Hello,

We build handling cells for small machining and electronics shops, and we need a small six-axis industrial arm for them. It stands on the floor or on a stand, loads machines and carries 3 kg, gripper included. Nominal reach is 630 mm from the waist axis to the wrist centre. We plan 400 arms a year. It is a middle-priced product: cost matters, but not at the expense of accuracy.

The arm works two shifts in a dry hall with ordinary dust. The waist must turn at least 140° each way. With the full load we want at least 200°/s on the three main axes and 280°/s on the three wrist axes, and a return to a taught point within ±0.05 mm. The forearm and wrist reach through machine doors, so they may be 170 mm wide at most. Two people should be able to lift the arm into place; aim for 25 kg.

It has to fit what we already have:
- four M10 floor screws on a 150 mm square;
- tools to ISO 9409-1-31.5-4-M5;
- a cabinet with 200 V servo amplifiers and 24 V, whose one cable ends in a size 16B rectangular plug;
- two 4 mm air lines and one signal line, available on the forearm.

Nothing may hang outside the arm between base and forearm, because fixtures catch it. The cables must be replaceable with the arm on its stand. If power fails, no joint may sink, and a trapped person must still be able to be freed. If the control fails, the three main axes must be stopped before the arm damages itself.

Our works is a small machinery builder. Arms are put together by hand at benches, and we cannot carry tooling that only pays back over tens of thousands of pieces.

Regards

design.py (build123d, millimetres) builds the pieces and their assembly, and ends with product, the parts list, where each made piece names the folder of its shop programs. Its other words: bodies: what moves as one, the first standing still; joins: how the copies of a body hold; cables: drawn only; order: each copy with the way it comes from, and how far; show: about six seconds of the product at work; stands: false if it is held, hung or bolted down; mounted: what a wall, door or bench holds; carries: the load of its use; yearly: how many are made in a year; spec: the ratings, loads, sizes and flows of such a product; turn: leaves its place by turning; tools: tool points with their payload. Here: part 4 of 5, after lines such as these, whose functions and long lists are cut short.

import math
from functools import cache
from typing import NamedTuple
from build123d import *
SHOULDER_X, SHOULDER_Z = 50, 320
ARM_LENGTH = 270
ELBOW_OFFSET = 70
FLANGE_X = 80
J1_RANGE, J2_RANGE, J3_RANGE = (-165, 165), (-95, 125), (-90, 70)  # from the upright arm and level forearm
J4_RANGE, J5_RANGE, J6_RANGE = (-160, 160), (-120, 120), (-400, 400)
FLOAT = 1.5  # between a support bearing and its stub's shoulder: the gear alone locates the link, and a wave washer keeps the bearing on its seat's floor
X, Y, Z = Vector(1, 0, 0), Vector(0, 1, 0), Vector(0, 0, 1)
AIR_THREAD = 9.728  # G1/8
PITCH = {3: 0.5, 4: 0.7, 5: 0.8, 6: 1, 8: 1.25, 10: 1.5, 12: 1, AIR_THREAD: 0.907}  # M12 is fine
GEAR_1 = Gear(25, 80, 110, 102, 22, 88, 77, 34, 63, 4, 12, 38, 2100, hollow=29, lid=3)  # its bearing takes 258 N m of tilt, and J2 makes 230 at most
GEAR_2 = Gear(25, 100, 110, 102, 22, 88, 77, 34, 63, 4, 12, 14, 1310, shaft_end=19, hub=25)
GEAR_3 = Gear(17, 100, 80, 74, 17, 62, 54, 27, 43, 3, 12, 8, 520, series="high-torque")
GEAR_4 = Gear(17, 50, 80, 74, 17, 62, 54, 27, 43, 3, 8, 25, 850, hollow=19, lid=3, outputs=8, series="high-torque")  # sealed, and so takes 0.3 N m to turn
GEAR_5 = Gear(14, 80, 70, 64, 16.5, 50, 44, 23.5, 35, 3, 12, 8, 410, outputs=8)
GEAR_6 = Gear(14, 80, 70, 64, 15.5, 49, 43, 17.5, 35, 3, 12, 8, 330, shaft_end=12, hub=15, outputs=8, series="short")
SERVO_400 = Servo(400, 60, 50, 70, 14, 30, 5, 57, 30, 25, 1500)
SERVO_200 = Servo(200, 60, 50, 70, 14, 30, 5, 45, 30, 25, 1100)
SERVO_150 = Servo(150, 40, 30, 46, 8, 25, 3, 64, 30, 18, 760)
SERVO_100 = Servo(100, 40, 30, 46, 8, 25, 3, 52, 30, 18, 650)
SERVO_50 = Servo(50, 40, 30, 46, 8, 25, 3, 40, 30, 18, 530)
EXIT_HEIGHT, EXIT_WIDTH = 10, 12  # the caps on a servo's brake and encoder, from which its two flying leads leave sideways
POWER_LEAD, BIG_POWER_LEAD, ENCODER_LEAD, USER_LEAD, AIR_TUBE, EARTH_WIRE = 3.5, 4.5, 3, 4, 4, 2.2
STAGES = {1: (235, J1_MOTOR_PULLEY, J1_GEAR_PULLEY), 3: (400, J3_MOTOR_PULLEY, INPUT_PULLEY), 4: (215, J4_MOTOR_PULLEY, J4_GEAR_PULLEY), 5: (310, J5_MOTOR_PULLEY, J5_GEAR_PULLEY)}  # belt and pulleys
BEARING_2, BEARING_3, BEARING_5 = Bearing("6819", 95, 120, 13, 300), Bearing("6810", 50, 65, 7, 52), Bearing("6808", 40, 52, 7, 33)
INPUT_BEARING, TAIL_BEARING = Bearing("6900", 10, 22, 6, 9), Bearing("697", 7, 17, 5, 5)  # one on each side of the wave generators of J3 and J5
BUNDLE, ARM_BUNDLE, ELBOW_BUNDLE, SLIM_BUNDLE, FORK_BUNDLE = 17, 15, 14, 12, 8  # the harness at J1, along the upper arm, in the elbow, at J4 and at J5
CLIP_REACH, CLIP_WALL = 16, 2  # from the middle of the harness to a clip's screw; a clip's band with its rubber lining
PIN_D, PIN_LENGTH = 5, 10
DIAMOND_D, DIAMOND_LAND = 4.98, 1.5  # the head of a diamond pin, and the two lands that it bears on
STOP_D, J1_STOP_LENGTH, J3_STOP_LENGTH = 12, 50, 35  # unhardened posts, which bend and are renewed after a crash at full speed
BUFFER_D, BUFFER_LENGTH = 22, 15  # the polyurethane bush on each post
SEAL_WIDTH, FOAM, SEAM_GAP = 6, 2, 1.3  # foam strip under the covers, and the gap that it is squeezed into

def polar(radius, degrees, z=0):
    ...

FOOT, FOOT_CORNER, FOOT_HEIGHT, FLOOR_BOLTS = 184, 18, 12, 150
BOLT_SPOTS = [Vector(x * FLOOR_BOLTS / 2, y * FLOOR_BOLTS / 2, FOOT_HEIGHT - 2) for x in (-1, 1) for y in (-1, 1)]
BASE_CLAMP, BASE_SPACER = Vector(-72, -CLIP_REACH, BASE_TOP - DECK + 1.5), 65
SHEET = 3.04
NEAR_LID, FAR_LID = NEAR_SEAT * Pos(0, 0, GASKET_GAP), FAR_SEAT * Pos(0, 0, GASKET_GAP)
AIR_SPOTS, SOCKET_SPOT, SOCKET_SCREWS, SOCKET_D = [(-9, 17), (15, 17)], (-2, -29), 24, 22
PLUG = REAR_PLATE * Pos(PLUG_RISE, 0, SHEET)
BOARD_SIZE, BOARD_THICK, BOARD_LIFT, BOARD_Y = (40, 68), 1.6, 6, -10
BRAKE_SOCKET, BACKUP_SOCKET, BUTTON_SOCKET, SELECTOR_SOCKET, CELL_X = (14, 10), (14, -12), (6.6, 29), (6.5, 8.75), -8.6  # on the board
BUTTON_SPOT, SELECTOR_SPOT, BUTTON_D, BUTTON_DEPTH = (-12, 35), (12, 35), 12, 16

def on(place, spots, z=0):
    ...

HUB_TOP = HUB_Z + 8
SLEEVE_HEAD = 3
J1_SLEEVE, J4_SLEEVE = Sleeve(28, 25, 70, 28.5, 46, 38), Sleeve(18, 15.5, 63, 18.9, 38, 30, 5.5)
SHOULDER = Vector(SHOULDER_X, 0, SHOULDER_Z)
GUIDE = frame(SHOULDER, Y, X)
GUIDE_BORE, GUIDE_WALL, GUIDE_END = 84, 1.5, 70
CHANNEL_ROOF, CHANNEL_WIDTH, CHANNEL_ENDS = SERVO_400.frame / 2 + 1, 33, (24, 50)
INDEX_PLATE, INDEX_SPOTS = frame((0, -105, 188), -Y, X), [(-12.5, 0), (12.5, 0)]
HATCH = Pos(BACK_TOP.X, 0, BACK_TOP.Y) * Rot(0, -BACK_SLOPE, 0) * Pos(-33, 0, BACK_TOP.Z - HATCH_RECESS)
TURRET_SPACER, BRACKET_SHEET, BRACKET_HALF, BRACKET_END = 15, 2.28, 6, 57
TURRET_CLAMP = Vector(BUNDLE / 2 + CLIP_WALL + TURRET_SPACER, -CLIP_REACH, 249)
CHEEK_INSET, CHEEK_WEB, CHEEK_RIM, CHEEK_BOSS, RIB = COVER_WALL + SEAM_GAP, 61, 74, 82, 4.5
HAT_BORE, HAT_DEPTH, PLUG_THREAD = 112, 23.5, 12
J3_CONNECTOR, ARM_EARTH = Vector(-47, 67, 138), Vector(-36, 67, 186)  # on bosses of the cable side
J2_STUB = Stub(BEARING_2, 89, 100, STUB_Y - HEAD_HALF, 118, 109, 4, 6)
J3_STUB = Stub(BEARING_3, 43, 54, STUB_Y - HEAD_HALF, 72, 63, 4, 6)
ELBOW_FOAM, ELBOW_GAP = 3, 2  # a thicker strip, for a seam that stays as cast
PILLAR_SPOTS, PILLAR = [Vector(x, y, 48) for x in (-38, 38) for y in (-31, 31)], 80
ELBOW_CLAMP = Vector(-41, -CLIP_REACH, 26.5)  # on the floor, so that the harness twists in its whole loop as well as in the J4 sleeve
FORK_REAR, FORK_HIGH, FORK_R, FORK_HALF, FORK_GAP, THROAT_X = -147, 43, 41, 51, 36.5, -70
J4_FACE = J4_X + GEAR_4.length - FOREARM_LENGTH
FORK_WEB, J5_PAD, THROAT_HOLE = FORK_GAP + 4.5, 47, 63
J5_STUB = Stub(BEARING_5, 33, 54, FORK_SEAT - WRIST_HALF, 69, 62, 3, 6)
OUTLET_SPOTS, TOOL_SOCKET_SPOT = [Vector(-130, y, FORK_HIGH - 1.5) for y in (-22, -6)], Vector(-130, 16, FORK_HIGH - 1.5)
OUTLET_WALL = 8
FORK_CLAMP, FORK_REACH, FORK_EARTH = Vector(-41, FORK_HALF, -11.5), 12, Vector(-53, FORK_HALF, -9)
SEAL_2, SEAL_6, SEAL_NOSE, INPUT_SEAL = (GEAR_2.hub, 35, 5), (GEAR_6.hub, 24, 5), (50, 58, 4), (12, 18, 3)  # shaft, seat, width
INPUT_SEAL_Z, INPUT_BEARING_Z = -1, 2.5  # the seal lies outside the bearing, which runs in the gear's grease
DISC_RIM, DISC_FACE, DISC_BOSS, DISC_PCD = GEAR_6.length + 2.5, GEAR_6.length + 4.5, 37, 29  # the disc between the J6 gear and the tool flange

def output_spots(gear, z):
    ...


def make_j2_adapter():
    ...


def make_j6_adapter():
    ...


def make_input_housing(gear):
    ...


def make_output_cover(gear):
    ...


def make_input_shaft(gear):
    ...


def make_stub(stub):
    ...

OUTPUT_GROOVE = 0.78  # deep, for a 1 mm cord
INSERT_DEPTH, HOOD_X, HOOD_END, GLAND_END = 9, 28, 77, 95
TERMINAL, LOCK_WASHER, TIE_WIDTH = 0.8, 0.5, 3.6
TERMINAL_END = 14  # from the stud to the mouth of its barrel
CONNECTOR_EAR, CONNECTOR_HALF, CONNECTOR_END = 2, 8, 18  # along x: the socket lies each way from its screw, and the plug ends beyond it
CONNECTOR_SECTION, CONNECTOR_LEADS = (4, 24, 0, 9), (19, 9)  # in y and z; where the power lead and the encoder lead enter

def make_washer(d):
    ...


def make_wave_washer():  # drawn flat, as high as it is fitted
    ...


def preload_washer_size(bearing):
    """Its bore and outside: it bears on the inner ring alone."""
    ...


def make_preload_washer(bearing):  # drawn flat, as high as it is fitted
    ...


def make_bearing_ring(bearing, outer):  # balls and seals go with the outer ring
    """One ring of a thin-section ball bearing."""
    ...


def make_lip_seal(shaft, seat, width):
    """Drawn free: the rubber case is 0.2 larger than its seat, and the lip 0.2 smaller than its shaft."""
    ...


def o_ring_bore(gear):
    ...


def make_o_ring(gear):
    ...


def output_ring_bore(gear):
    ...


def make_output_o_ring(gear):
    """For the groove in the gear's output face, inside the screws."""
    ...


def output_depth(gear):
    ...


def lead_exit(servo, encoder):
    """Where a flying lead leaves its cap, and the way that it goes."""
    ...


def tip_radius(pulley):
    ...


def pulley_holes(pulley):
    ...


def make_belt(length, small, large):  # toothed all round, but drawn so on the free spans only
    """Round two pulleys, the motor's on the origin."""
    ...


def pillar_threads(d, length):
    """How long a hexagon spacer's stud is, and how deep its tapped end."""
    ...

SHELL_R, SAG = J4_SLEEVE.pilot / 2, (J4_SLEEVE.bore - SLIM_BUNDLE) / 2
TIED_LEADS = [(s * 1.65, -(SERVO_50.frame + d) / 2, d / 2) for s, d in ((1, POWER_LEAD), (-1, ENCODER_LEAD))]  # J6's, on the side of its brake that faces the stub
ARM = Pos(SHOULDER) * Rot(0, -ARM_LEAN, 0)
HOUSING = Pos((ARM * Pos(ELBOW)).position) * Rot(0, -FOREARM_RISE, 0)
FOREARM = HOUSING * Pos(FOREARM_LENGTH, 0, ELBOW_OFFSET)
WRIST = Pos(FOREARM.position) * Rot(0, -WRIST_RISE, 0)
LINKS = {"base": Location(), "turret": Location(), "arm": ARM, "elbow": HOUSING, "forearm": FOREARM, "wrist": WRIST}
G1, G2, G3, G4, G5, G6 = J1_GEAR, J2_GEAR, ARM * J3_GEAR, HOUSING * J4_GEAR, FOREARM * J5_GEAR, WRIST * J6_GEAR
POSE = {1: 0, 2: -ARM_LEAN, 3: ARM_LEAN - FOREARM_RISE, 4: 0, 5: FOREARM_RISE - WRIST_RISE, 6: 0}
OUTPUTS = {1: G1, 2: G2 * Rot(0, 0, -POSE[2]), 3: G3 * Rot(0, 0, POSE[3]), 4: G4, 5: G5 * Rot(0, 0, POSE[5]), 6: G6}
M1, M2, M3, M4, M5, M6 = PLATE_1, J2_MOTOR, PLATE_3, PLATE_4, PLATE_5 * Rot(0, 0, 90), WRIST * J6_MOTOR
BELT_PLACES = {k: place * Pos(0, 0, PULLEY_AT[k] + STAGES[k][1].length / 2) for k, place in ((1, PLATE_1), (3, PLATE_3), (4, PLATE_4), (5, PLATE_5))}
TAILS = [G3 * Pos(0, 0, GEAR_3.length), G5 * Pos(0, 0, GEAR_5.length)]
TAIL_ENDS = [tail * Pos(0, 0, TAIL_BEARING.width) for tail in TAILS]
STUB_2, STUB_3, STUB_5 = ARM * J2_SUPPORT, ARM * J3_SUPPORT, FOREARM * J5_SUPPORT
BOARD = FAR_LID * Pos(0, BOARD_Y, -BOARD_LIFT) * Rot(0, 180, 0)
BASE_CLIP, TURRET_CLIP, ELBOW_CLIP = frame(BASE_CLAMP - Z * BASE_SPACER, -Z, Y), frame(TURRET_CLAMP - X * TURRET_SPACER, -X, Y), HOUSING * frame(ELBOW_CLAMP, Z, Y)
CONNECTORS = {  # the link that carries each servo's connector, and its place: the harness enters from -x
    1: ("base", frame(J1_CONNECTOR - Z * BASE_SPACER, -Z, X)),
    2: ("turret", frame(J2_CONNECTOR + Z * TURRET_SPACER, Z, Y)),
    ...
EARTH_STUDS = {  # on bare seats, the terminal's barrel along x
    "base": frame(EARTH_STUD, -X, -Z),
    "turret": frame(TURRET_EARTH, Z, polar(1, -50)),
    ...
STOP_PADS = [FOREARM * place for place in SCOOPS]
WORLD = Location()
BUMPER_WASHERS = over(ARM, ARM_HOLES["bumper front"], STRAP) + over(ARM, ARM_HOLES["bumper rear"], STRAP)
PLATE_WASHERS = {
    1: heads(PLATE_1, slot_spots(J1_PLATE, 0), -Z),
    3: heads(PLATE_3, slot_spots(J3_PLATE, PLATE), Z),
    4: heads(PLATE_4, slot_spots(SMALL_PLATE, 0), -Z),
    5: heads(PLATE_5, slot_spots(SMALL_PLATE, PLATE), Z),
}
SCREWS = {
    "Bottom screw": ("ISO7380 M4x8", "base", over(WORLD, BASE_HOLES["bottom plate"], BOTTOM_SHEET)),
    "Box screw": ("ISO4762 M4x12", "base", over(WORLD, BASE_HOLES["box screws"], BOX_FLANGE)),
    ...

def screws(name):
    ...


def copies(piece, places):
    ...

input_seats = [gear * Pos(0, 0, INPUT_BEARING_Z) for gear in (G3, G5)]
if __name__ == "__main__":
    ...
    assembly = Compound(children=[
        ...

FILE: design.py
        BELT_PLACES[1] * make_belt(*STAGES[1]),  # J1 belt-1
        BELT_PLACES[3] * make_belt(*STAGES[3]),  # J3 belt-1
        BELT_PLACES[4] * make_belt(*STAGES[4]),  # J4 belt-1
        BELT_PLACES[5] * make_belt(*STAGES[5]),  # J5 belt-1
        G2 * make_j2_adapter(),  # J2 adapter-1
        G6 * Rot(0, 0, 90) * make_j6_adapter(),  # J6 adapter-1
        G3 * make_input_housing(GEAR_3),  # J3 input housing-1
        G5 * make_input_housing(GEAR_5),  # J5 input housing-1
        G3 * make_input_shaft(GEAR_3),  # J3 input shaft-1
        G5 * make_input_shaft(GEAR_5),  # J5 input shaft-1
        OUTPUTS[3] * make_output_cover(GEAR_3),  # J3 output cover-1
        OUTPUTS[5] * make_output_cover(GEAR_5),  # J5 output cover-1
        *copies(make_lip_seal(*INPUT_SEAL), [gear * Pos(0, 0, INPUT_SEAL_Z) for gear in (G3, G5)]),  # Input seal
        *copies(make_bearing_ring(INPUT_BEARING, True), input_seats),  # Input outer ring
        *copies(make_bearing_ring(INPUT_BEARING, False), input_seats),  # Input inner ring
        *copies(make_bearing_ring(TAIL_BEARING, True), TAILS),  # Tail outer ring
        *copies(make_bearing_ring(TAIL_BEARING, False), TAILS),  # Tail inner ring
        *copies(make_wave_washer(), TAIL_ENDS),  # Wave washer
        *copies(make_washer(3), TAIL_ENDS),  # End washer
        STUB_2 * make_stub(J2_STUB),  # J2 stub-1
        STUB_3 * make_stub(J3_STUB),  # J3 stub-1
        STUB_5 * make_stub(J5_STUB),  # J5 stub-1
        STUB_2 * Pos(0, 0, J2_STUB.reach) * make_bearing_ring(BEARING_2, True),  # J2 outer ring-1
        STUB_2 * Pos(0, 0, J2_STUB.reach) * make_bearing_ring(BEARING_2, False),  # J2 inner ring-1
        STUB_3 * Pos(0, 0, J3_STUB.reach) * make_bearing_ring(BEARING_3, True),  # J3 outer ring-1
        STUB_3 * Pos(0, 0, J3_STUB.reach) * make_bearing_ring(BEARING_3, False),  # J3 inner ring-1
        STUB_5 * Pos(0, 0, J5_STUB.reach) * make_bearing_ring(BEARING_5, True),  # J5 outer ring-1
        STUB_5 * Pos(0, 0, J5_STUB.reach) * make_bearing_ring(BEARING_5, False),  # J5 inner ring-1
        STUB_2 * Pos(0, 0, J2_STUB.reach - FLOAT) * make_preload_washer(BEARING_2),  # J2 preload washer-1
        STUB_3 * Pos(0, 0, J3_STUB.reach - FLOAT) * make_preload_washer(BEARING_3),  # J3 preload washer-1
        STUB_5 * Pos(0, 0, J5_STUB.reach - FLOAT) * make_preload_washer(BEARING_5),  # J5 preload washer-1
        G2 * Pos(0, 0, -SEAL_2[2]) * make_lip_seal(*SEAL_2),  # J2 shaft seal-1
        G6 * Pos(0, 0, -SEAL_6[2]) * make_lip_seal(*SEAL_6),  # J6 shaft seal-1
        G6 * Pos(0, 0, DISC_RIM - SEAL_NOSE[2]) * make_lip_seal(*SEAL_NOSE),  # Flange seal-1
        G2 * Pos(0, 0, 0.57) * make_o_ring(GEAR_2),  # J2 O-ring-1
        G3 * Pos(0, 0, 0.57) * make_o_ring(GEAR_3),  # J3 O-ring-1
        *copies(make_o_ring(GEAR_5), [gear * Pos(0, 0, 0.57) for gear in (G5, G6)]),  # Wrist O-ring
        G2 * Pos(0, 0, GEAR_2.length - OUTPUT_GROOVE / 2) * make_output_o_ring(GEAR_2),  # J2 output O-ring-1
        G3 * Pos(0, 0, GEAR_3.length - OUTPUT_GROOVE / 2) * make_output_o_ring(GEAR_3),  # J3 output O-ring-1
        G5 * Pos(0, 0, GEAR_5.length - OUTPUT_GROOVE / 2) * make_output_o_ring(GEAR_5),  # J5 output O-ring-1
        G6 * Pos(0, 0, GEAR_6.length - OUTPUT_GROOVE / 2) * make_output_o_ring(GEAR_6),  # J6 output O-ring-1
        *screws("Bottom screw"),  # Bottom screw
        *screws("Box screw"),  # Box screw
        *screws("Earth screw"),  # Earth screw
        *screws("Wrist earth screw"),  # Wrist earth screw
        *screws("Connector screw"),  # Connector screw
        *screws("Side plate screw"),  # Side plate screw
        *screws("Battery lid screw"),  # Battery lid screw
        *screws("Name plate screw"),  # Name plate screw
        *screws("Plug plate screw"),  # Plug plate screw
        *screws("Bulkhead screw"),  # Bulkhead screw
        *screws("Socket screw"),  # Socket screw
        *screws("Board screw"),  # Board screw
        *screws("Base clip screw"),  # Base clip screw
        *screws("J1 gear screw"),  # J1 gear screw
        *screws("J1 motor screw"),  # J1 motor screw
        *screws("J1 plate screw"),  # J1 plate screw
        *screws("J1 motor set screw"),  # J1 motor set screw
        *screws("J1 gear set screw"),  # J1 gear set screw
        *screws("J1 output screw"),  # J1 output screw
        *screws("J1 sleeve screw"),  # J1 sleeve screw
        *screws("Turret clip screw"),  # Turret clip screw
        *screws("Bracket screw"),  # Bracket screw
        *screws("Hatch screw"),  # Hatch screw
        *screws("Turret front screw"),  # Turret front screw
        *screws("Turret rear screw"),  # Turret rear screw
        *screws("Turret screw"),  # Turret screw
        *screws("Index plate screw"),  # Index plate screw
        *screws("J2 gear screw"),  # J2 gear screw
        *screws("J2 motor screw"),  # J2 motor screw
        *screws("J2 end screw"),  # J2 end screw
        *screws("Guide screw"),  # Guide screw
        *screws("J2 output screw"),  # J2 output screw
        *screws("Bumper screw"),  # Bumper screw
        *screws("Cheek screw"),  # Cheek screw
        *screws("J2 stub screw"),  # J2 stub screw
        *screws("J3 stub screw"),  # J3 stub screw
        *screws("Arm clip screw"),  # Arm clip screw
        *screws("Belt cover screw"),  # Belt cover screw
        *screws("Cable cover screw"),  # Cable cover screw
        *screws("J3 gear screw"),  # J3 gear screw
        *screws("J3 motor screw"),  # J3 motor screw
        *screws("J3 plate screw"),  # J3 plate screw
        *screws("J3 motor set screw"),  # J3 motor set screw
        *screws("J3 gear set screw"),  # J3 gear set screw
        *screws("J3 end screw"),  # J3 end screw
        *screws("J3 output screw"),  # J3 output screw
        *screws("Zero screw"),  # Zero screw
        *screws("Elbow clip screw"),  # Elbow clip screw
        *screws("Elbow cover screw"),  # Elbow cover screw
        *screws("J4 gear screw"),  # J4 gear screw
        *screws("J4 motor screw"),  # J4 motor screw
        *screws("J4 plate screw"),  # J4 plate screw
        *screws("J4 motor set screw"),  # J4 motor set screw
        *screws("J4 gear set screw"),  # J4 gear set screw
        *screws("J4 output screw"),  # J4 output screw
        *screws("J4 sleeve screw"),  # J4 sleeve screw
        *screws("J5 stub screw"),  # J5 stub screw
        *screws("Forearm clip screw"),  # Forearm clip screw
        *screws("Forearm cover screw"),  # Forearm cover screw
        *screws("J5 gear screw"),  # J5 gear screw
        *screws("J5 motor screw"),  # J5 motor screw
        *screws("J5 plate screw"),  # J5 plate screw
        *screws("J5 motor set screw"),  # J5 motor set screw
        *screws("J5 gear set screw"),  # J5 gear set screw
        *screws("J5 end screw"),  # J5 end screw
        *screws("J5 output screw"),  # J5 output screw
        *screws("Wrist cover screw"),  # Wrist cover screw
        *screws("Zero plate screw"),  # Zero plate screw
        *screws("Nose screw"),  # Nose screw
        *screws("J6 motor screw"),  # J6 motor screw
        *screws("J6 end screw"),  # J6 end screw
        *screws("Disc screw"),  # Disc screw
        *screws("Flange screw"),  # Flange screw
    ])  # fmt: skip


# ---------------------------------------------------------------- harness
BEND = 20  # of the bundle; no lead takes less than three diameters
LEADS = {"user": USER_LEAD, "air 1": AIR_TUBE, "air 2": AIR_TUBE, "earth": EARTH_WIRE}
LEADS |= {f"J{k} power": BIG_POWER_LEAD if k < 3 else POWER_LEAD for k in range(1, 7)} | {f"J{k} encoder": ENCODER_LEAD for k in range(1, 7)}


def laid_up(bundle, start, ring, core):
    """Where each lead lies in a round bundle: side by side from the angle `start`, round a core of encoder leads."""
    widths = [LEADS[name] for name in ring]
    outer = {name: polar((bundle - d) / 2, start + 360 * (sum(widths[:k]) + d / 2) / sum(widths)) for k, (name, d) in enumerate(zip(ring, widths))}
    spread = ENCODER_LEAD / 2 / math.sin(math.pi / len(core)) if len(core) > 1 else 0
    return outer | {name: polar(spread, start + 80 + 360 * k / len(core)) for k, name in enumerate(core)}

ROUND = laid_up(BUNDLE, 0, ["air 1", "air 2", "J5 power", "J4 power", "J4 encoder", "J2 power", "J2 encoder", "earth", "J3 power", "J6 power", "user"], ["J3 encoder", "J6 encoder", "J5 encoder"])
ARM_LAY = laid_up(ARM_BUNDLE, 0, ["air 1", "air 2", "J5 power", "J4 power", "J4 encoder", "earth", "J3 encoder", "J3 power", "J6 power", "user"], ["J5 encoder", "J6 encoder"])
ELBOW_LAY = laid_up(ELBOW_BUNDLE, 0, ["air 1", "air 2", "J5 power", "J4 power", "J4 encoder", "J5 encoder", "earth", "J6 encoder", "J6 power", "user"], [])
SLIM = laid_up(SLIM_BUNDLE, 0, ["air 1", "air 2", "J5 power", "J5 encoder", "earth", "J6 power", "user"], ["J6 encoder"])
RIBBON_ROWS = {-2: ["J4 encoder", "earth", "J3 encoder", "J3 power", "J6 power", "user"], 2: ["J4 power", "J5 power", "J5 encoder", "J6 encoder", "air 2", "air 1"]}
RIBBON = {name: Vector((sum(LEADS[n] for n in names[:k]) - sum(LEADS[n] for n in names[k + 1 :])) / 2, row) for row, names in RIBBON_ROWS.items() for k, name in enumerate(names)}
RIBBON_Z = SHOULDER_Z - (CHANNEL_ROOF + GUIDE_WALL + AIR_TUBE / 2 + 2.5)
CLIP_Y, BASE_RUN, ELBOW_RUN = CHEEK_RIM + ARM_BUNDLE / 2 + CLIP_WALL, BASE_CLIP.position.Z - BUNDLE / 2 - CLIP_WALL, ELBOW_CLAMP.Z + ELBOW_BUNDLE / 2 + CLIP_WALL
INSERT_X = PLUG.position.X + INSERT_DEPTH
GOOSENECK_X, GOOSENECK_Z = BASE_CLAMP.X + 5 + BEND, 26  # the slack loop in the base
LOOP_X, SLEEVE_END = ELBOW_CLAMP.X - 5 - (ELBOW_OFFSET - ELBOW_RUN) / 2, J4_FACE + 8 + SLEEVE_HEAD + J4_SLEEVE.nose
TRUNK = {  # link, corner in that link, how the leads lie
    "plug": ("base", (INSERT_X, 0, BASE_RUN), ROUND),
    "neck": ("base", (-105, 0, BASE_RUN), ROUND),
    "gooseneck": ("base", (GOOSENECK_X, 0, BASE_RUN), ROUND),
    "gooseneck rear": ("base", (GOOSENECK_X, 0, GOOSENECK_Z), ROUND),
    "gooseneck front": ("base", (GOOSENECK_X + 2 * BEND + 1, 0, GOOSENECK_Z), ROUND),
    "under J1": ("base", (0, 0, 115), ROUND),
    "J1 sleeve": ("turret", (0, 0, HUB_TOP + 2), ROUND),
    "turret": ("turret", (0, 0, TURRET_CLAMP.Z + 5 + BEND), ROUND),
    "under J2": ("turret", (SHOULDER_X, -10, RIBBON_Z), RIBBON),
    "J2 stub": ("turret", (SHOULDER_X, 90, RIBBON_Z), RIBBON),
    "shoulder": ("arm", (14, 88, 12), ARM_LAY),
    "first clip": ("arm", (0, CLIP_Y, 52), ARM_LAY),
    "bridge": ("arm", (0, CLIP_Y, 90), ARM_LAY),
    "J3 stub": ("arm", (0, CLIP_Y, ARM_LENGTH), ELBOW_LAY),
    "barrel": ("elbow", (0, 8, 0), ELBOW_LAY),
    "elbow clip": ("elbow", (-14, 0, ELBOW_RUN), ELBOW_LAY),
    "loop foot": ("elbow", (LOOP_X, 0, ELBOW_RUN), ELBOW_LAY),
    "loop head": ("elbow", (LOOP_X, 0, ELBOW_OFFSET), SLIM),
    "behind J4": ("elbow", (-25, 0, ELBOW_OFFSET), SLIM),
    "J4 sleeve": ("forearm", (SLEEVE_END - 2, 0, -SAG), SLIM),
}


def spot(link, *point):
    return link, (LINKS[link] * Pos(*point)).position


def in_trunk(name, first, last):
    """The corners of one lead where it lies in the bundle, each with its radius."""
    centres = [spot(link, *point)[1] for link, point, _ in TRUNK.values()]
    ways = [(b - a).normalized() for a, b in zip(centres, centres[1:])]
    across, path = Y, []
    for (link, _, lay), centre, before, after in list(zip(TRUNK.values(), centres, ways[:1] + ways, ways + ways[-1:]))[: list(TRUNK).index(last) + 1]:
        offset = across * lay[name].X + before.cross(across) * lay[name].Y
        inward = offset.dot(after) / max(before.cross(after).length, 1e-6)
        path.append((link, centre + offset - before * (offset.dot(after) / (1 + before.dot(after))), BEND - inward))
        across -= (before + after) * (across.dot(after) / (1 + before.dot(after)))
    return path[list(TRUNK).index(first) :]


def lead(d, finish, path):
    """A cable along straight runs, each corner rounded as far as the runs allow."""
    links, points, radii = zip(*((link, point, max([3 * d + 0.2, *radius])) for link, point, *radius in path))
    runs = [b - a for a, b in zip(points, points[1:])]
    ways = [run.normalized() for run in runs]
    backs = [0, *(r * math.tan(math.radians(a.get_angle(b)) / 2) for r, a, b in zip(radii[1:], ways, ways[1:])), 0]
    room = [(run.length - 0.2) / max(a + b, 1e-6) for run, a, b in zip(runs, backs, backs[1:])]
    through = [(links[0], points[0], ways[0])]
    for k in range(1, len(runs)):
        back = backs[k] * min(1, room[k - 1], room[k])
        through += [(links[k], points[k] - ways[k - 1] * back, ways[k - 1]), (links[k], points[k] + ways[k] * back, ways[k])] if back > 0.5 else [(links[k], points[k], ways[k])]
    through.append((links[-1], points[-1], ways[-1]))
    return {"d": d, "finish": finish, "through": [[link, [round(v, 2) for v in p], [round(v, 4) for v in way]] for link, p, way in through]}


def spots(link, *points):
    return [spot(link, *point) for point in points]


def from_motor(k, encoder, run):
    _, link, _, servo, _, motor, _ = AXES[k]
    at, way = lead_exit(servo, encoder)
    return [(link, (motor * Pos(p)).position) for p in (at, at + way * run)]


def into_connector(k, encoder, run):
    """The last corner and the end of a lead: from behind into the socket if `run` is negative, else into the plug."""
    (link, place), end = CONNECTORS[k], CONNECTOR_END if run > 0 else -CONNECTOR_HALF
    return [(link, (place * Pos(x, CONNECTOR_LEADS[encoder], CONNECTOR_SECTION[-1] / 2)).position) for x in (end + run, end)]


def into_terminal(link, side, run):
    return [(link, (EARTH_STUDS[link] * Pos(TERMINAL_END + x, side * EARTH_WIRE / 2, 1.6)).position) for x in (run, 0)]


def to_cable_bay(z, y):
    """From the J4 sleeve, behind the J5 motor and over its encoder."""
    return spots("forearm", (-133, 3, 0.6 * z), (-131, y, z))


def round_j5(across, up):
    """From the forearm's clip in a loop round the stub, and in through it."""
    y, z = FORK_HALF + FORK_BUNDLE / 2 + CLIP_WALL + up, FORK_CLAMP.Z - FORK_REACH + across
    return spots("forearm", (FORK_CLAMP.X - 7, y, z), (-20, y, z), (26 - across, 62 + up, z + 2), (26 - across, 62 + up, 4 - across), (2 - up, 62 + up, 4 - across))


def motor_leads(encoder):
    """For each axis the harness's lead to the socket, and the servo's own to the plug."""
    kind, n = "encoder" if encoder else "power", int(encoder)
    tie_z, tie_y = TIED_LEADS[n][0], -TIED_LEADS[n][1]
    to_sockets = {
        1: [*spots("base", (INSERT_X, -14 + 6 * n, 60), (-135, -14 + 6 * n, 60)), *into_connector(1, n, -22)],
        2: [*in_trunk(f"J2 {kind}", "plug", "turret"), *spots("turret", (-6 + 6 * n, -38 + 5 * n, 270), (-20 + 4 * n, -36 + 5 * n, 236)), *into_connector(2, n, -17 + 5 * n)],
        3: [*in_trunk(f"J3 {kind}", "plug", "bridge"), *into_connector(3, n, -12)],
        4: [*in_trunk(f"J4 {kind}", "plug", "loop foot"), *spots("elbow", *(((-69, -27, 46), (-42, -41.5, 52.5)) if encoder else ((-64, -24, 63),))), *into_connector(4, n, -7)],
        5: [*in_trunk(f"J5 {kind}", "plug", "J4 sleeve"), *to_cable_bay(10 * n, 58), *into_connector(5, n, -10)],
        6: [*in_trunk(f"J6 {kind}", "plug", "J4 sleeve"), *to_cable_bay(-20 + 5 * n, 58), *into_connector(6, n, -10)],
    }
    to_plugs = {
        1: [*from_motor(1, n, 44 - 10 * n), *into_connector(1, n, 18)],
        2: [*from_motor(2, n, 14 + 7 * n), *spots("turret", (8 + 7 * n, 16 + 8 * n, 300 - 3 * n), (-4 + 4 * n, 27 - 5 * n, 248)), *into_connector(2, n, 15 - 4 * n)],
        3: [*from_motor(3, n, 11 - 1.5 * n), *spots("arm", (-11 + 1.5 * n, 22 + 5 * n, 156.5 - 3.5 * n), (-8 + 5 * n, 44, 146 - 3 * n), (-6 + 4.5 * n, 67, 146 - 3 * n), (-6 + 4.5 * n, 67, 169 + 5 * n)), *into_connector(3, n, 13 + 5 * n)],
        4: [*from_motor(4, n, 17 - 3 * n), *spots("elbow", (23 - 2 * n, -23 - 10 * n, 86 + 5 * n)), *into_connector(4, n, 12)],
        5: [*from_motor(5, n, 13 - 3 * n), *spots("forearm", (-86 - 3 * n, 62, 33 - 4 * n), (-45 - 3.5 * n, 58, 33 - 4 * n)), *into_connector(5, n, 13.5 - 3.5 * n)],
        6: [*from_motor(6, n, tie_y - EXIT_WIDTH / 2 + 1), *spots("wrist", (-25.5 - 14.5 * n, tie_y, tie_z), (4, tie_y, tie_z)), *round_j5(-1.75 + 3.4 * n, -0.6)[::-1], *into_connector(6, n, 3)],
    }
    return [lead(LEADS[f"J{k} {kind}"], "green plastic" if encoder else "orange plastic", way) for ways in (to_sockets, to_plugs) for k, way in ways.items()]


def earth_wires():
    """From the plug to the base, and from each link's stud to the next one's."""
    to_turret = spots("turret", (-8, -30, 262))
    ways = [
        [spot("base", INSERT_X, 0, 108), *into_terminal("base", -1, 13)],
        [*into_terminal("base", 1, 32)[::-1], *in_trunk("earth", "neck", "turret"), *to_turret, *into_terminal("turret", -1, 12)],
        [*into_terminal("turret", 1, 9)[::-1], *spots("turret", (-3, -24, 262)), *in_trunk("earth", "under J2", "bridge"), *spots("arm", (-3, CLIP_Y - 4, ARM_EARTH.Z - 2)), *into_terminal("arm", 1, 5)],
        [*into_terminal("arm", -1, 5)[::-1], *spots("arm", (-3, CLIP_Y - 4, ARM_EARTH.Z + 2)), *in_trunk("earth", "J3 stub", "elbow clip"), spot("elbow", -55, 0.5, 41.3), *into_terminal("elbow", 1, 2.5)],
        [*into_terminal("elbow", -1, 8)[::-1], *in_trunk("earth", "loop head", "J4 sleeve"), *to_cable_bay(-8, 60), spot("forearm", -82, 60, -8), *into_terminal("forearm", 1, 3)],
        [*into_terminal("forearm", -1, 7)[::-1], *spots("forearm", (-74, 67, -10), (-60, 66, -20)), *round_j5(0, 2.4), *spots("wrist", (0, 23.5, -6), (-17, 23.5, -10)), *into_terminal("wrist", 0, 9)],
    ]
    return [lead(EARTH_WIRE, "#9ab81e plastic", way) for way in ways]


def harness():
    leads = motor_leads(False) + motor_leads(True) + earth_wires()
    user_lines = [("air 1", AIR_SPOTS[0], -13, OUTLET_SPOTS[0], "blue plastic"), ("air 2", AIR_SPOTS[1], -13, OUTLET_SPOTS[1], "blue plastic"), ("user", SOCKET_SPOT, -9, TOOL_SOCKET_SPOT, "grey plastic")]
    for name, (x, y), z, outlet, finish in user_lines:
        inlet = [("base", (NEAR_LID * Pos(x, y, z - run)).position) for run in (0, 22)]
        *trunk, (_, end, _) = in_trunk(name, "neck", "J4 sleeve")
        sleeve = (FOREARM.inverse() * Pos(end)).position
        leads.append(lead(LEADS[name], finish, [*inlet, *trunk, spot("forearm", -146, sleeve.Y, sleeve.Z), spot("forearm", outlet.X, outlet.Y, 13), spot("forearm", *(outlet - Z * 13))]))
    brakes, backup, button, selector = on(BOARD, [BRAKE_SOCKET, BACKUP_SOCKET, BUTTON_SOCKET, SELECTOR_SOCKET], 8)
    for d, socket in ((4, brakes), (3, backup)):
        leads.append(lead(d, "grey plastic", [spot("base", INSERT_X, 14, socket.Z), spot("base", socket.X, 14, socket.Z), ("base", socket)]))
    button_lugs, selector_lugs = on(FAR_LID, [BUTTON_SPOT, SELECTOR_SPOT], SHEET - BUTTON_DEPTH)
    for d, finish, socket, lugs, across in ((1.6, "red plastic", button, button_lugs, 1.25), (1.6, "blue plastic", button, button_lugs, -1.25), (4, "grey plastic", selector, selector_lugs, 0)):
        leads.append(lead(d, finish, [("base", p + X * across) for p in (socket, socket - Y * 14, Vector(lugs.X, socket.Y - 14, lugs.Z), lugs)]))
    return leads


# ---------------------------------------------------------------- the product
WHITE, WHITE_PLASTIC = "#e4e4de paint", "#e4e4de plastic"
AXES = {  # joint, the link that carries it and the one it moves, servo, gear, where they stand
    1: ("waist", "base", "turret", SERVO_400, GEAR_1, M1, G1),
    2: ("shoulder", "turret", "arm", SERVO_400, GEAR_2, M2, G2),
    3: ("elbow", "arm", "elbow", SERVO_200, GEAR_3, M3, G3),
    4: ("roll", "elbow", "forearm", SERVO_150, GEAR_4, M4, G4),
    5: ("bend", "forearm", "wrist", SERVO_100, GEAR_5, M5, G5),
    6: ("turn", "wrist", "flange", SERVO_50, GEAR_6, M6, G6),
}
RANGES = {1: J1_RANGE, 2: J2_RANGE, 3: J3_RANGE, 4: J4_RANGE, 5: J5_RANGE, 6: J6_RANGE}
# N m rated and peak, degrees a second: the gears' ratings, to which the amplifiers hold the peaks.
# J4's is its motor's: 0.477 N m x 1.5 less 0.3 of drag, times 51 at 80%, at 4080 rpm and half the motor's power in drag. J6's motor runs at up to 5670 of its 6000 rpm.
RATINGS = {1: (63, 137, 250), 2: (67, 157, 250), 3: (31, 55, 250), 4: (17, 43, 320), 5: (7.8, 23, 320), 6: (5.4, 16, 420)}
BELTS = {1: ("J1 motor pulley-1", "J1 gear pulley-1"), 3: ("J3 motor pulley-1", "Input pulley-1"), 4: ("J4 motor pulley-1", "J4 gear pulley-1"), 5: ("J5 motor pulley-1", "J5 gear pulley-1")}
MADE = {
    ("aluminium A356", WHITE): ["Base", "Connector box", "Swing plate", "Turret", "Upper arm", "Support cheek", "Elbow", "Forearm", "Wrist"],
    ("ABS", WHITE_PLASTIC): ["Belt cover", "Cable cover", "Elbow cover", "Forearm cover", "Wrist cover"],
    ("aluminium 5052-H32", WHITE): ["Side plate", "Battery lid", "Bottom plate", "Hatch"],
    ("aluminium 5052-H32", "aluminium"): ["Name plate"],
    ("aluminium 6061-T6", WHITE): ["Nose ring", "J6 adapter"],
    ("aluminium 6061-T6", "aluminium"): ["J2 adapter", "J3 input housing", "J5 input housing", "J3 output cover", "J5 output cover"],
    ("alloy steel 42CrMo4", "steel"): ["Tool flange"],
    ("alloy steel 42CrMo4", "blackened steel"): ["J3 input shaft", "J5 input shaft", "Output disc"],
    ("steel C45", "blackened steel"): ["J2 stub", "J3 stub", "J5 stub"],
    ("mild steel S235", "zinc steel"): ["J1 motor plate", "J3 motor plate", "Small motor plate", "Cable bracket"],
    ("mild steel S235", WHITE): ["Index plate", "Zero plate", "Plug plate"],
    ("acetal (POM)", "white plastic"): ["J1 sleeve", "J4 sleeve", "Cable guide"],
    ("TPU", WHITE_PLASTIC): ["Bumper"],
    ("rubber NBR", "#b4b4b0 plastic"): ["Forearm gasket", "Plate gasket", "Plug gasket", "Hatch gasket"],
    ("FR4", "green plastic"): ["Battery board"],
}


def axis_of(place, way=Z):
    return [round(v, 6) for v in (place * Pos(way)).position - place.position]


def thread(d, start, end, male=False):
    return {"male": male, "d": d, "pitch": PITCH[d], "from": list(start), "to": list(end)}


def bought(name, material, finish, grams, *threads):
    return {"bought": name, "material": material, "finish": finish, "grams": round(grams, 1)} | ({"threads": list(threads)} if threads else {})


def pillar(d, length):
    stud, depth = pillar_threads(d, length)
    threads = thread(d, (0, 0, 0), -Z * stud, True), thread(d, Z * length, Z * (length - depth))
    return bought(f"hexagon spacer M{d} x {length}, male and female", "steel", "zinc steel", 0.02 * d * d * length, *threads)


def all_of(name, count=None, first=1):
    return [f"{name}-{k}" for k in range(first, first + (count or len(SCREWS[name][2])))]


def one_each(*names):
    return [f"{name}-1" for name in names]


def servo_parts(k):
    return one_each(*(f"J{k} {part}" for part in ("stator", "rotor", "brake", "encoder")))


def gear_parts(k):
    return one_each(*(f"J{k} {part}" for part in ("flexspline", "output bearing", "circular spline", "wave generator")))


def piece_list():
    pieces = {name: {"folder": name.lower().replace(" ", "_"), "material": material, "finish": finish} for (material, finish), names in MADE.items() for name in names}
    pieces |= {name: {"bought": standard} for name, (standard, _, _) in SCREWS.items()}
    for name in ("Side plate", "Battery lid", "Name plate", "Socket", "Index plate", "Zero", "Zero plate", "Elbow cover", "Forearm cover", "Wrist cover", "Turret front", "Turret rear", "Bumper", "Hatch"):
        pieces[f"{name} screw"]["finish"] = "zinc steel"
    for k, (_, _, _, servo, gear, _, _) in AXES.items():
        motor = f"AC servo motor {servo.watts} W 200 V, {servo.frame} frame, with 24 V brake, 17-bit absolute encoder and flying leads"
        unit = f"strain wave reducer size {gear.size}, {gear.series} series, {gear.ratio}:1, {'sealed hollow shaft, ' * bool(gear.hollow)}with crossed roller bearing"
        tap, end = 5 if servo.frame == 60 else 3, Z * servo.shaft_length
        shares = (0.18, 0.24, 0.37, 0.21) if gear.hollow else (0.1, 0.32, 0.44, 0.14)
        pieces |= {
            f"J{k} stator": bought(motor, "steel", "black paint", 0.52 * servo.grams),
            f"J{k} rotor": bought(motor, "steel", "steel", 0.2 * servo.grams, thread(tap, end, end - Z * 2.5 * tap)),
            f"J{k} brake": bought(motor, "steel", "dark grey paint", 0.21 * servo.grams),
            f"J{k} encoder": bought(motor, "PBT-GF30", "red plastic", 0.07 * servo.grams),
            f"J{k} flexspline": bought(unit, "steel", WHITE if k == 6 else "steel", shares[0] * gear.grams),
            f"J{k} output bearing": bought(unit, "steel", WHITE if k == 6 else "blackened steel", shares[1] * gear.grams),
            f"J{k} circular spline": bought(unit, "steel", "steel", shares[2] * gear.grams, *(thread(gear.screw, p, p - Z * output_depth(gear)) for p in output_spots(gear, gear.length))),
            f"J{k} wave generator": bought(unit, "steel", "steel", shares[3] * gear.grams),
        }
        if not gear.hollow:
            pieces[f"J{k} output O-ring"] = {"bought": f"ORING {output_ring_bore(gear)}x1", "material": "rubber NBR"}
    for k, (length, *pulleys) in STAGES.items():
        pieces[f"J{k} belt"] = bought(f"toothed belt HTD {length}-5M-{pulleys[0].belt}", "rubber CR", "black rubber", 0.004 * length * pulleys[0].belt)
        for copy, pulley in zip(BELTS[k], pulleys):
            name = f"toothed pulley HTD {pulley.teeth}-5M-{pulley.belt:02}, hobbed, bore {pulley.bore} H7{' with keyway' * bool(pulley.key)}, two M3 holes"
            taps = [thread(3, holes.at[0], holes.at[0] + holes.way * holes.depth) for holes in pulley_holes(pulley).values()]
            pieces[copy[:-2]] = bought(name, "aluminium", "aluminium", 0.0027 * math.pi * ((tip_radius(pulley) - 0.8) ** 2 - pulley.bore**2 / 4) * pulley.length, *taps)
    for k, bearing, newtons in ((2, BEARING_2, 200), (3, BEARING_3, 70), (5, BEARING_5, 50)):
        name, (bore, outside) = f"ball bearing {bearing.name}-2RS {bearing.bore} x {bearing.outer_d} x {bearing.width}", preload_washer_size(bearing)
        pieces |= {f"J{k} outer ring": bought(name, "steel", "steel", 0.65 * bearing.grams), f"J{k} inner ring": bought(name, "steel", "steel", 0.35 * bearing.grams)}
        pieces[f"J{k} preload washer"] = bought(f"bearing preload wave washer {bore} x {outside}, 3.5 free, {newtons} N at {FLOAT}", "spring steel", "blackened steel", 0.004 * (outside**2 - bore**2))
    for name, (shaft, seat, width) in (("J2 shaft seal", SEAL_2), ("J6 shaft seal", SEAL_6), ("Flange seal", SEAL_NOSE), ("Input seal", INPUT_SEAL)):
        pieces[name] = bought(f"radial shaft seal {shaft} x {seat} x {width}", "rubber NBR", "black rubber", seat / 8)
    plug = "Han 16B connector set with robot cable, 72 poles 250 V 10 A"
    connector = "hybrid in-line motor connector, keyed and latched, 6 power poles 250 V 9 A and 6 screened signal poles"
    near, tail = (f"ball bearing {bearing.name} C3 {bearing.bore} x {bearing.outer_d} x {bearing.width}" for bearing in (INPUT_BEARING, TAIL_BEARING))
    strip = f"self-adhesive EPDM foam strip {SEAL_WIDTH} x {FOAM}"
    return pieces | {
        "Input outer ring": bought(near, "steel", "steel", 0.65 * INPUT_BEARING.grams),
        "Input inner ring": bought(near, "steel", "steel", 0.35 * INPUT_BEARING.grams),
        "Tail outer ring": bought(tail, "steel", "steel", 0.65 * TAIL_BEARING.grams),
        "Tail inner ring": bought(tail, "steel", "steel", 0.35 * TAIL_BEARING.grams),
        "Wave washer": bought(f"bearing preload wave washer {TAIL_BEARING.outer_d}, 30 N", "spring steel", "blackened steel", 0.1),
        "End washer": bought("wide washer ISO 7093, M3", "steel", "steel", 0.3),
        "J2 O-ring": {"bought": f"ORING {o_ring_bore(GEAR_2)}x1.5", "material": "rubber NBR"},
        "J3 O-ring": {"bought": f"ORING {o_ring_bore(GEAR_3)}x1.5", "material": "rubber NBR"},
        "Wrist O-ring": {"bought": f"ORING {o_ring_bore(GEAR_5)}x1.5", "material": "rubber NBR"},
        "Anchor bolt": bought("socket head anchor screw M10, its part above the floor", "steel", "blackened steel", 20, thread(10, -Z * 2, -Z * FOOT_HEIGHT, True)),
        "Floor washer": {"bought": "ISO7089 M10", "finish": "blackened steel"},
        "J1 washer": {"bought": "ISO7089 M5"},
        "Plate washer": {"bought": "ISO7089 M4"},
        "Bumper washer": {"bought": "ISO7089 M4", "finish": "zinc steel"},
        "Stop pin": {"bought": f"ISO2338 {STOP_D}x{J1_STOP_LENGTH}"},
        "J3 stop pin": {"bought": f"ISO2338 {STOP_D}x{J3_STOP_LENGTH}"},
        "Dowel": {"bought": f"ISO2338 {PIN_D}x{PIN_LENGTH}"},
        "Diamond pin": bought(f"diamond locating pin {PIN_D} x {PIN_LENGTH}, hardened and ground, press-fit shank {PIN_D} m6, head {DIAMOND_D} h6", "steel", "steel", 1.3),
        "Buffer": bought(f"polyurethane bush {STOP_D} x {BUFFER_D} x {BUFFER_LENGTH}, 95 Shore A", "TPU", WHITE_PLASTIC, 5),
        "Hat plug": bought("screw plug M12 x 1 with seal", "steel", "zinc steel", 9, thread(PLUG_THREAD, (0, 0, 0), -Z * 7, True)),
        "Rim seal": bought(f"{strip}, 920 long", "foam", "#b4b4b0 plastic", 1.7),
        "Ear seal": bought(f"{strip}, 70 long", "foam", "#b4b4b0 plastic", 0.1),
        "Elbow seal": bought(f"self-adhesive EPDM foam strip {ELBOW_FOAM} x {ELBOW_FOAM}, 720 long", "foam", "#b4b4b0 plastic", 1),
        "Stop pad": bought("self-adhesive rubber bumper 16 x 8 x 3", "rubber NBR", WHITE_PLASTIC, 0.5),
        "Throat plug": bought(f"blanking grommet {THROAT_HOLE}", "rubber EPDM", WHITE_PLASTIC, 10),
        "Board pillar": pillar(3, BOARD_LIFT),
        "Cover pillar": pillar(4, PILLAR),
        "Base spacer": pillar(3, BASE_SPACER),
        "Turret spacer": pillar(3, TURRET_SPACER),
        "Harness clip": bought(f"rubber-lined P-clip {BUNDLE}", "steel", "zinc steel", 8),
        "Arm clip": bought(f"rubber-lined P-clip {ARM_BUNDLE}", "steel", "zinc steel", 7),
        "Elbow clip": bought(f"rubber-lined P-clip {ELBOW_BUNDLE}", "steel", "zinc steel", 6),
        "Forearm clip": bought(f"rubber-lined P-clip {FORK_BUNDLE}", "steel", "zinc steel", 4),
        **{name: bought(f"cable tie 200 x {TIE_WIDTH}", "nylon PA66", "black plastic", 0.5) for name in ("Sleeve tie", "Motor tie")},
        "Motor socket": bought(connector, "nylon PA66", "black plastic", 5),
        "Motor plug": bought(connector, "nylon PA66", "grey plastic", 4),
        "Earth terminal": bought("ring terminal M4 for two 1.5 mm2 wires", "copper", "tin", 1),
        "Earth washer": bought("serrated lock washer DIN 6798, 4.3", "steel", "zinc steel", 0.15),
        "Air inlet": bought("air bulkhead union G1/8, push-in 4", "brass", "brass", 18, thread(AIR_THREAD, (0, 0, 0), -Z * 8, True)),
        "Inlet nut": bought("bulkhead lock nut G1/8", "brass", "brass", 3.3, thread(AIR_THREAD, (0, 0, 0), -Z * 4)),
        "Air outlet": bought("air bulkhead union M5, push-in 4", "brass", "nickel", 6, thread(8, (0, 0, 0), -Z * OUTLET_WALL, True)),
        "User socket": bought("round flange socket, 8 poles 60 V 3 A", "brass", "nickel", 35),
        "Tool socket": bought("M12 panel socket, 8 poles 60 V 2 A", "brass", "nickel", 12, thread(12, (0, 0, 0), -Z * 8, True)),
        "Release button": bought("panel push button 12 mm with guard ring, momentary, 24 V 3 A", "steel", "steel", 14, thread(BUTTON_D, (0, 0, 0), -Z * 10, True)),
        "Axis selector": bought("panel rotary switch 12 mm, 1 pole 7 ways, 24 V 1 A", "steel", "black plastic", 14, thread(BUTTON_D, (0, 0, 0), -Z * 10, True)),
        "Button nut": bought("panel nut M12 x 1", "steel", "steel", 0.9, thread(BUTTON_D, (0, 0, 0), -Z * 2)),
        "Bulkhead": bought(plug, "aluminium", "#3c3e40 paint", 210),
        "Hood": bought(plug, "aluminium", "#4a4c4e paint", 230),
        "Gland": bought(plug, "brass", "nickel", 50),
        "Robot cable": bought(plug, "PVC", "black plastic", 90),
    }


def body_list():
    bodies = {
        "base": [],
        "turret": [
            *one_each("Swing plate", "Turret", "Index plate", "Hatch", "Hatch gasket", "Cable bracket", "J1 sleeve", "Cable guide", "J2 adapter", "J2 outer ring", "J2 shaft seal", "J2 O-ring", "Diamond pin"),
            "Harness clip-2", *all_of("Turret spacer", 2),
        ],
        "arm": [
            *one_each("Upper arm", "Support cheek", "Belt cover", "Cable cover", "J2 stub", "J3 stub", "J2 inner ring", "J3 inner ring", "J3 motor plate", "J3 belt", "J3 input housing", "J3 O-ring"),
            *one_each("Bumper", "Hat plug", "J3 stop pin", "Input outer ring", "Input seal", "J2 preload washer", "J3 preload washer"), "Buffer-2",
            "Dowel-1", "Diamond pin-2", *all_of("Arm clip", 3), *all_of("Plate washer", 4), *all_of("Bumper washer", 2), *all_of("Rim seal", 2),
        ],
        "elbow": [
            *one_each("Elbow", "Elbow cover", "Elbow seal", "Elbow clip", "J3 output cover", "J3 outer ring", "Tail outer ring", "Wave washer", "Small motor plate", "J4 belt"),
            *all_of("Cover pillar", 4), *all_of("Plate washer", 4, 5),
        ],
        "forearm": [
            *one_each("Forearm", "J4 sleeve", "Sleeve tie", "Throat plug", "Forearm clip", "Tool socket", "J5 stub", "J5 inner ring", "J5 preload washer", "J5 belt", "J5 input housing", "Wrist O-ring"),
            "Small motor plate-2", "Input outer ring-2", "Input seal-2",
            *all_of("Forearm cover", 2), *all_of("Forearm gasket", 2), *all_of("Stop pad", 2), *all_of("Air outlet", 2), *all_of("Plate washer", 4, 9),
        ],
        "wrist": [
            *one_each("Wrist", "Wrist cover", "Zero plate", "Nose ring", "J6 adapter", "J5 output cover", "J5 outer ring", "J6 shaft seal", "Flange seal", "Motor tie"),
            "Wrist O-ring-2", "Tail outer ring-2", "Wave washer-2", *all_of("Ear seal", 2),
        ],
        "flange": one_each("Tool flange", "Output disc"),
    }  # fmt: skip
    for k, (_, carrier, moved, _, gear, _, _) in AXES.items():
        stator, rotor, brake, encoder = servo_parts(k)
        flexspline, bearing, spline, cam = gear_parts(k)
        bodies[carrier] += [stator, brake, encoder, flexspline, bearing]
        bodies[moved] += [spline] if gear.hollow else [spline, f"J{k} output O-ring-1"]
        bodies |= {f"J{k} motor": [rotor, BELTS[k][0]], f"J{k} input": [cam, BELTS[k][1]]} if k in BELTS else {f"J{k} motor": [rotor, cam]}
    for n, k in ((1, 3), (2, 5)):
        bodies[f"J{k} input"] += [f"J{k} input shaft-1", f"Input inner ring-{n}", f"Tail inner ring-{n}", f"End washer-{n}"]
    for k, (link, _) in CONNECTORS.items():
        bodies[link] += [f"Motor socket-{k}", f"Motor plug-{k}"]
    for n, link in enumerate(EARTH_STUDS, 1):
        bodies[link] += [f"Earth terminal-{n}", f"Earth washer-{n}"]
    for name, (_, body, places) in SCREWS.items():
        for copy, carrier in zip(all_of(name), [body] * len(places) if isinstance(body, str) else body):
            bodies[carrier].append(copy)
    return bodies


def mechanism():
    """Joints, couples and drives. With the flexspline held, a gear turns its output forward by 1 in ratio + 1."""
    joints, couples, drives = [], [], []
    for k, (name, carrier, moved, _, _, motor, place) in AXES.items():
        sense, ratio = -1 if k == 2 else 1, AXES[k][4].ratio + 1
        at = {2: SHOULDER, 3: HOUSING.position, 5: FOREARM.position}.get(k, place.position)
        joints.append({"name": name, "type": "hinge", "on": carrier, "moves": moved, "at": list(at), "axis": axis_of(place, Z * sense), "range": [end - POSE[k] for end in RANGES[k]]})
        joints.append({"name": f"J{k} motor", "type": "hinge", "on": carrier, "moves": f"J{k} motor", "at": list(motor.position), "axis": axis_of(motor)})
        if k in BELTS:
            joints.append({"name": f"J{k} input", "type": "hinge", "on": carrier, "moves": f"J{k} input", "at": list(place.position), "axis": axis_of(place)})
        couples.append({"follows": f"J{k} input" if k in BELTS else f"J{k} motor", "drive": name, "ratio": sense * ratio, "between": one_each(f"J{k} wave generator", f"J{k} circular spline"), "unit": True})
        if k in BELTS:
            couples.append({"follows": f"J{k} motor", "drive": f"J{k} input", "between": list(BELTS[k]), "belt": f"J{k} belt-1"})
        rated, peak, speed = RATINGS[k]
        drives.append({"joint": name, "by": servo_parts(k)[:2], "rated": rated, "peak": peak, "speed": speed, "brake": True})
    return {"joints": joints, "couples": couples, "drives": drives}


def join_list():
    pressed = [
        ("Stop pin-1", "Base-1"), ("J3 stop pin-1", "Upper arm-1"), ("Buffer-1", "Stop pin-1"), ("Buffer-2", "J3 stop pin-1"), ("Diamond pin-1", "Swing plate-1"), ("Dowel-1", "Upper arm-1"), ("Diamond pin-2", "Upper arm-1"),
        ("J2 shaft seal-1", "J2 adapter-1"), ("J6 shaft seal-1", "J6 adapter-1"), ("Flange seal-1", "Nose ring-1"),
    ]  # fmt: skip
    glued = [("Rim seal-1", "Upper arm-1"), ("Rim seal-2", "Support cheek-1"), ("Elbow seal-1", "Elbow-1")]
    glued += [("J2 outer ring-1", "Turret-1"), ("J3 outer ring-1", "Elbow-1"), ("J5 outer ring-1", "Wrist-1")]  # with a retaining compound for steel in aluminium
    for n, k in ((1, 3), (2, 5)):
        pressed += [(f"{part}-{n}", f"J{k} input housing-1") for part in ("Input seal", "Input outer ring")] + [(f"{part} inner ring-{n}", f"J{k} input shaft-1") for part in ("Input", "Tail")]
        glued += [(f"Stop pad-{n}", "Forearm-1"), (f"Ear seal-{n}", "Wrist-1")]
    tied = [("Sleeve tie-1", "J4 sleeve-1"), ("Motor tie-1", "J6 brake-1")]
    return [[a, b, kind] for kind, pairs in (("press", pressed), ("glue", glued), ("tie", tied)) for a, b in pairs] + [["Throat plug-1", "Forearm-1", "snap"]]


def put(names, place=None, way=Z, travel=30):
    step = {"put": [names] if isinstance(names, str) else names}
    return step if place is None else step | {"from": axis_of(place, way), "travel": travel}


def laid(name, how="wound"):
    return {"put": [name], "in_place": how}


def drive_in(*names):
    """Steps for screws, those that point one way together."""
    steps, down_the_hatch = [], {"Earth screw-2": 85, "Connector screw-2": 70}
    for name in names:
        standard, _, places = SCREWS[name]
        ways, travel = {}, int(standard.split("x")[1]) + (14 if "4026" in standard else 2)
        for copy, place in zip(all_of(name), places):
            ways.setdefault(tuple(round(v, 3) + 0 for v in axis_of(place)), (place, []))[1].append(copy)
        steps += [put(together, place, Z, down_the_hatch.get(together[0], travel)) for place, together in ways.values()]
    return steps


def from_the_side(names, spots, last_move):
    """Steps for the floor bolts under the skirt: in toward the J1 axis, then along it."""
    return [{"put": [name], "path": [list(last_move), [round(p.X, 1), round(p.Y, 1), 0]]} for name, p in zip(names, spots)]


def group(name, steps, place, way, travel):
    return [{"group": name, "steps": steps}, put(f"@{name}", place, way, travel)]


def belted_motor(k, plate_copy, washers, way, travel):
    motor = AXES[k][5]
    pulley = [put(BELTS[k][0], motor, Z, 20), *drive_in(f"J{k} motor set screw")]
    bench = [put(servo_parts(k)), put(plate_copy, motor, Z, 35), *drive_in(f"J{k} motor screw"), *pulley]
    screwed = [put(washers, PLATE_WASHERS[k][0], Z, 5), *drive_in(f"J{k} plate screw")]
    if k == 5:  # its lead exits don't pass the wall, so it meets its plate from the cable side
        steps = [put(plate_copy, motor, Z, 15), *screwed, put(servo_parts(k), motor, -Z, travel), *drive_in(f"J{k} motor screw"), *pulley]
    else:
        steps = [*group(f"J{k} motor", bench, motor, way, travel), *screwed]
    if AXES[k][4].hollow:  # the belt goes over the gear's pulley first, and the motor's pulley enters it open end first
        return [put(f"J{k} belt-1", motor, way, travel), *steps]
    return [*steps, laid(f"J{k} belt-1")]  # an endless belt, slipped over both pulleys before the plate is slid tight


def hollow_gear(k):
    place = AXES[k][6]
    bench = [put(gear_parts(k)), put(BELTS[k][1], place, -Z, 20), *drive_in(f"J{k} gear set screw")]
    return [*group(f"J{k} gear", bench, place, Z, 70), *drive_in(f"J{k} gear screw")]


def closed_gear(k, o_ring, *before_the_end_screw):
    """The greased gear between its two O-rings."""
    place = AXES[k][6]
    return [put(o_ring, place, Z, 35), put(gear_parts(k), place, Z, 35), *before_the_end_screw, *drive_in(f"J{k} end screw"), put(f"J{k} output O-ring-1", place, Z, 10)]


def shafted_gear(k, n, o_ring):
    place = AXES[k][6]
    near, tail = (put([f"{end} outer ring-{n}", f"{end} inner ring-{n}"], place, Z, 15) for end in ("Input", "Tail"))
    bench = [
        put(f"J{k} input housing-1"), put(f"Input seal-{n}", place, Z, 15), near, put(f"J{k} input shaft-1", place, -Z, 45), put(BELTS[k][1], place, -Z, 20), *drive_in(f"J{k} gear set screw"),
        *closed_gear(k, o_ring, tail, put(f"End washer-{n}", place, Z, 5)), put(f"Wave washer-{n}", place, Z, 5), put(f"J{k} output cover-1", place, Z, 15),
    ]  # fmt: skip
    return [*group(f"J{k} gear", bench, place, -Z, 60), *drive_in(f"J{k} gear screw")]

def direct_drive(k, o_ring, *ties):
    """The wave generator's hub enters the seal, and the motor, with its key, enters the hub."""
    place = AXES[k][6]
    motor = [put(servo_parts(k), place, -Z, 35), *drive_in(f"J{k} motor screw")]
    bench = [put(f"J{k} adapter-1"), put(f"J{k} shaft seal-1", place, -Z, 15), *closed_gear(k, o_ring, *motor), *ties]
    return group(f"J{k} drive", bench, place, Z, 135)


def support_bearing(k, stub):
    return [put(one_each(f"J{k} outer ring", f"J{k} inner ring"), stub, -Z, 30), put(f"J{k} preload washer-1", stub, -Z, 30)]


def through_the_hatch(names, first_move):
    return {"put": names, "path": [list(first_move), [round(60 * v, 2) for v in axis_of(HATCH)]]}


def earthed(link):
    n, stud = list(EARTH_STUDS).index(link) + 1, EARTH_STUDS[link]
    names = [f"Earth terminal-{n}", f"Earth washer-{n}"]
    return [through_the_hatch([name], Z * 40 + Y * 8) if link == "turret" else put(name, stud, Z, 120 if link == "elbow" else 30) for name in names]


def connected(k):
    names, (link, place) = [f"Motor socket-{k}", f"Motor plug-{k}"], CONNECTORS[k]
    return through_the_hatch(names, Vector(14, 0, 10)) if link == "turret" else put(names, place, Z, {"base": 100, "elbow": 100}.get(link, 30))


def order():
    # The harness is cut and crimped on the bench. It is drawn in from the base, through the turret's hatch and along the cable side, and its sockets' contacts are clicked in last;
    # it comes out the same way. J6's leads trail through the nose and the stub as their motor goes in, and its tie is drawn tight through the stub.
    # Spacers and fittings are screwed in, not pushed; the hood with its cable is latched on last, after the bulkhead's screws
    side_plate = [put("Side plate-1"), put(all_of("Air inlet", 2), NEAR_LID), put(all_of("Inlet nut", 2), NEAR_LID, -Z), put("User socket-1", NEAR_LID), *drive_in("Socket screw")]
    lid = [put("Battery lid-1"), put(one_each("Release button", "Axis selector"), FAR_LID), put(all_of("Button nut", 2), FAR_LID, -Z), put(all_of("Board pillar", 4), BOARD), put("Battery board-1", BOARD), *drive_in("Board screw")]
    swing = [put("Swing plate-1"), put("Diamond pin-1", WORLD, Z, 10)]
    arm = [
        put("Upper arm-1"), put(["J3 stop pin-1", "Dowel-1", "Diamond pin-2"], ARM, Y, 25), put("Buffer-2", ARM, Y, 20), put("Bumper-1", ARM, -Z, 50),
        *(put(washer, place, Z, 5) for washer, place in zip(all_of("Bumper washer", 2), BUMPER_WASHERS)), *drive_in("Bumper screw"), put("Hat plug-1", ARM, -Y, 10),
    ]  # fmt: skip
    elbow = [put("Elbow-1"), *drive_in("Zero screw")]
    wrist = [
        put("Wrist-1"), *earthed("wrist"), *drive_in("Wrist earth screw"), *map(laid, all_of("Ear seal", 2)), put("Wrist cover-1", WRIST, -X, 25), put("Zero plate-1", WRIST, -Z, 10),
        *drive_in("Wrist cover screw", "Zero plate screw"),
    ]  # fmt: skip
    nose = [put("Nose ring-1"), put("Flange seal-1", G6, -Z, 15)]
    return [
        put("Base-1"), put("Stop pin-1", WORLD, Z, 40), put("Buffer-1", WORLD), *hollow_gear(1), *belted_motor(1, "J1 motor plate-1", all_of("J1 washer", 4), -Z, 160),
        *group("swing plate", swing, WORLD, Z, 40), *drive_in("J1 output screw"), put("J1 sleeve-1", WORLD, Z, 75), *drive_in("J1 sleeve screw"),
        put(all_of("Base spacer", 2), WORLD, -Z, 170), put("Cable bracket-1", WORLD), *drive_in("Bracket screw"), put("Turret spacer-1", WORLD, -X), put("Turret spacer-2", WORLD),
        put("Turret-1", WORLD, Z, 85), *drive_in("Turret screw", "Turret front screw", "Turret rear screw"), put("Index plate-1", INDEX_PLATE), *drive_in("Index plate screw"),
        *direct_drive(2, "J2 O-ring-1"), *drive_in("J2 gear screw"), put("Cable guide-1", GUIDE, Z, 55), *drive_in("Guide screw"), *support_bearing(2, STUB_2),
        *group("upper arm", arm, ARM, -Y, 160), *drive_in("J2 output screw"), *shafted_gear(3, 1, "J3 O-ring-1"),
        *group("elbow", elbow, ARM, Y, 120), *drive_in("J3 output screw"), *support_bearing(3, STUB_3),
        put("Support cheek-1", ARM, Y), *drive_in("Cheek screw"), put(one_each("J2 stub", "J3 stub"), ARM, Y), *drive_in("J2 stub screw", "J3 stub screw"),
        *belted_motor(3, "J3 motor plate-1", all_of("Plate washer", 4), Z, 120), *hollow_gear(4),
        put("Forearm-1", FOREARM, X, 20), *drive_in("J4 output screw"), put("J4 sleeve-1", FOREARM, X, 280), *drive_in("J4 sleeve screw"), put("Throat plug-1", FOREARM, X, 125),
        *(put(pad, place, Z, 10) for pad, place in zip(all_of("Stop pad", 2), STOP_PADS)),
        *group("wrist", wrist, FOREARM, X, 115), *shafted_gear(5, 2, "Wrist O-ring-1"), *drive_in("J5 output screw"), *support_bearing(5, STUB_5), put("J5 stub-1", FOREARM, Y), *drive_in("J5 stub screw"),
        *direct_drive(6, "Wrist O-ring-2", laid("Motor tie-1", "tied")), put("Output disc-1", G6, Z, 10), *drive_in("Disc screw"), put("Tool flange-1", G6, Z, 10), *drive_in("Flange screw"),
        *group("nose", nose, G6, Z, 25), *drive_in("Nose screw"),
        put([*all_of("Air outlet", 2), "Tool socket-1"], FOREARM), put("Harness clip-1", WORLD, -Z, 110), through_the_hatch(["Harness clip-2"], -X * 42), put(all_of("Arm clip", 3), ARM, Y), put("Elbow clip-1", HOUSING, Z, 130),
        laid("Sleeve tie-1", "tied"), put("Forearm clip-1", FOREARM, Y), *drive_in("Base clip screw", "Turret clip screw", "Arm clip screw", "Elbow clip screw", "Forearm clip screw"),
        *(step for link in list(EARTH_STUDS)[:-1] for step in earthed(link)), *drive_in("Earth screw"), *map(connected, CONNECTORS), *drive_in("Connector screw"),
        *belted_motor(4, "Small motor plate-1", all_of("Plate washer", 4, 5), -Z, 160), *belted_motor(5, "Small motor plate-2", all_of("Plate washer", 4, 9), Z, 130),
        put("Hatch gasket-1", HATCH), put("Hatch-1", HATCH), *drive_in("Hatch screw"),
        put("Connector box-1", WORLD, -X), *drive_in("Box screw"), put("Plug gasket-1", PLUG), put("Plug plate-1", PLUG), *drive_in("Plug plate screw"),
        put(one_each("Bulkhead", "Hood", "Gland", "Robot cable"), PLUG), put("Name plate-1", WORLD, Z, 10), *drive_in("Bulkhead screw", "Name plate screw"),
        put("Plate gasket-1", NEAR_LID), put("Plate gasket-2", FAR_LID), *group("side plate", side_plate, NEAR_LID, Z, 25), *group("battery lid", lid, FAR_LID, Z, 35), put("Bottom plate-1", WORLD, -Z), *drive_in("Side plate screw", "Battery lid screw", "Bottom screw"),
        *map(laid, all_of("Rim seal", 2)), put("Belt cover-1", ARM, -Y, 50), put("Cable cover-1", ARM, Y, 50), *drive_in("Belt cover screw", "Cable cover screw"),
        put(all_of("Cover pillar", 4), HOUSING, Z, 100), laid("Elbow seal-1"), put("Elbow cover-1", HOUSING, Z, 100), *drive_in("Elbow cover screw"),
        *(put(f"Forearm {part}-{n}", FOREARM, Y * s) for part in ("gasket", "cover") for n, s in ((1, -1), (2, 1))), *drive_in("Forearm cover screw"),
        *(step for name in ("Floor washer", "Anchor bolt") for step in from_the_side(all_of(name, 4), BOLT_SPOTS, Z * 20)),
    ]  # fmt: skip


product = {
    "name": "Six-axis industrial arm, 3 kg",
    "yearly": 400,
    "pieces": piece_list(),
    "bodies": body_list(),
    "joins": join_list(),
    **mechanism(),
    "tools": [{"on": "Tool flange-1", "at": list((WRIST * Pos(FLANGE_X, 0, 0)).position), "payload_kg": 3}],
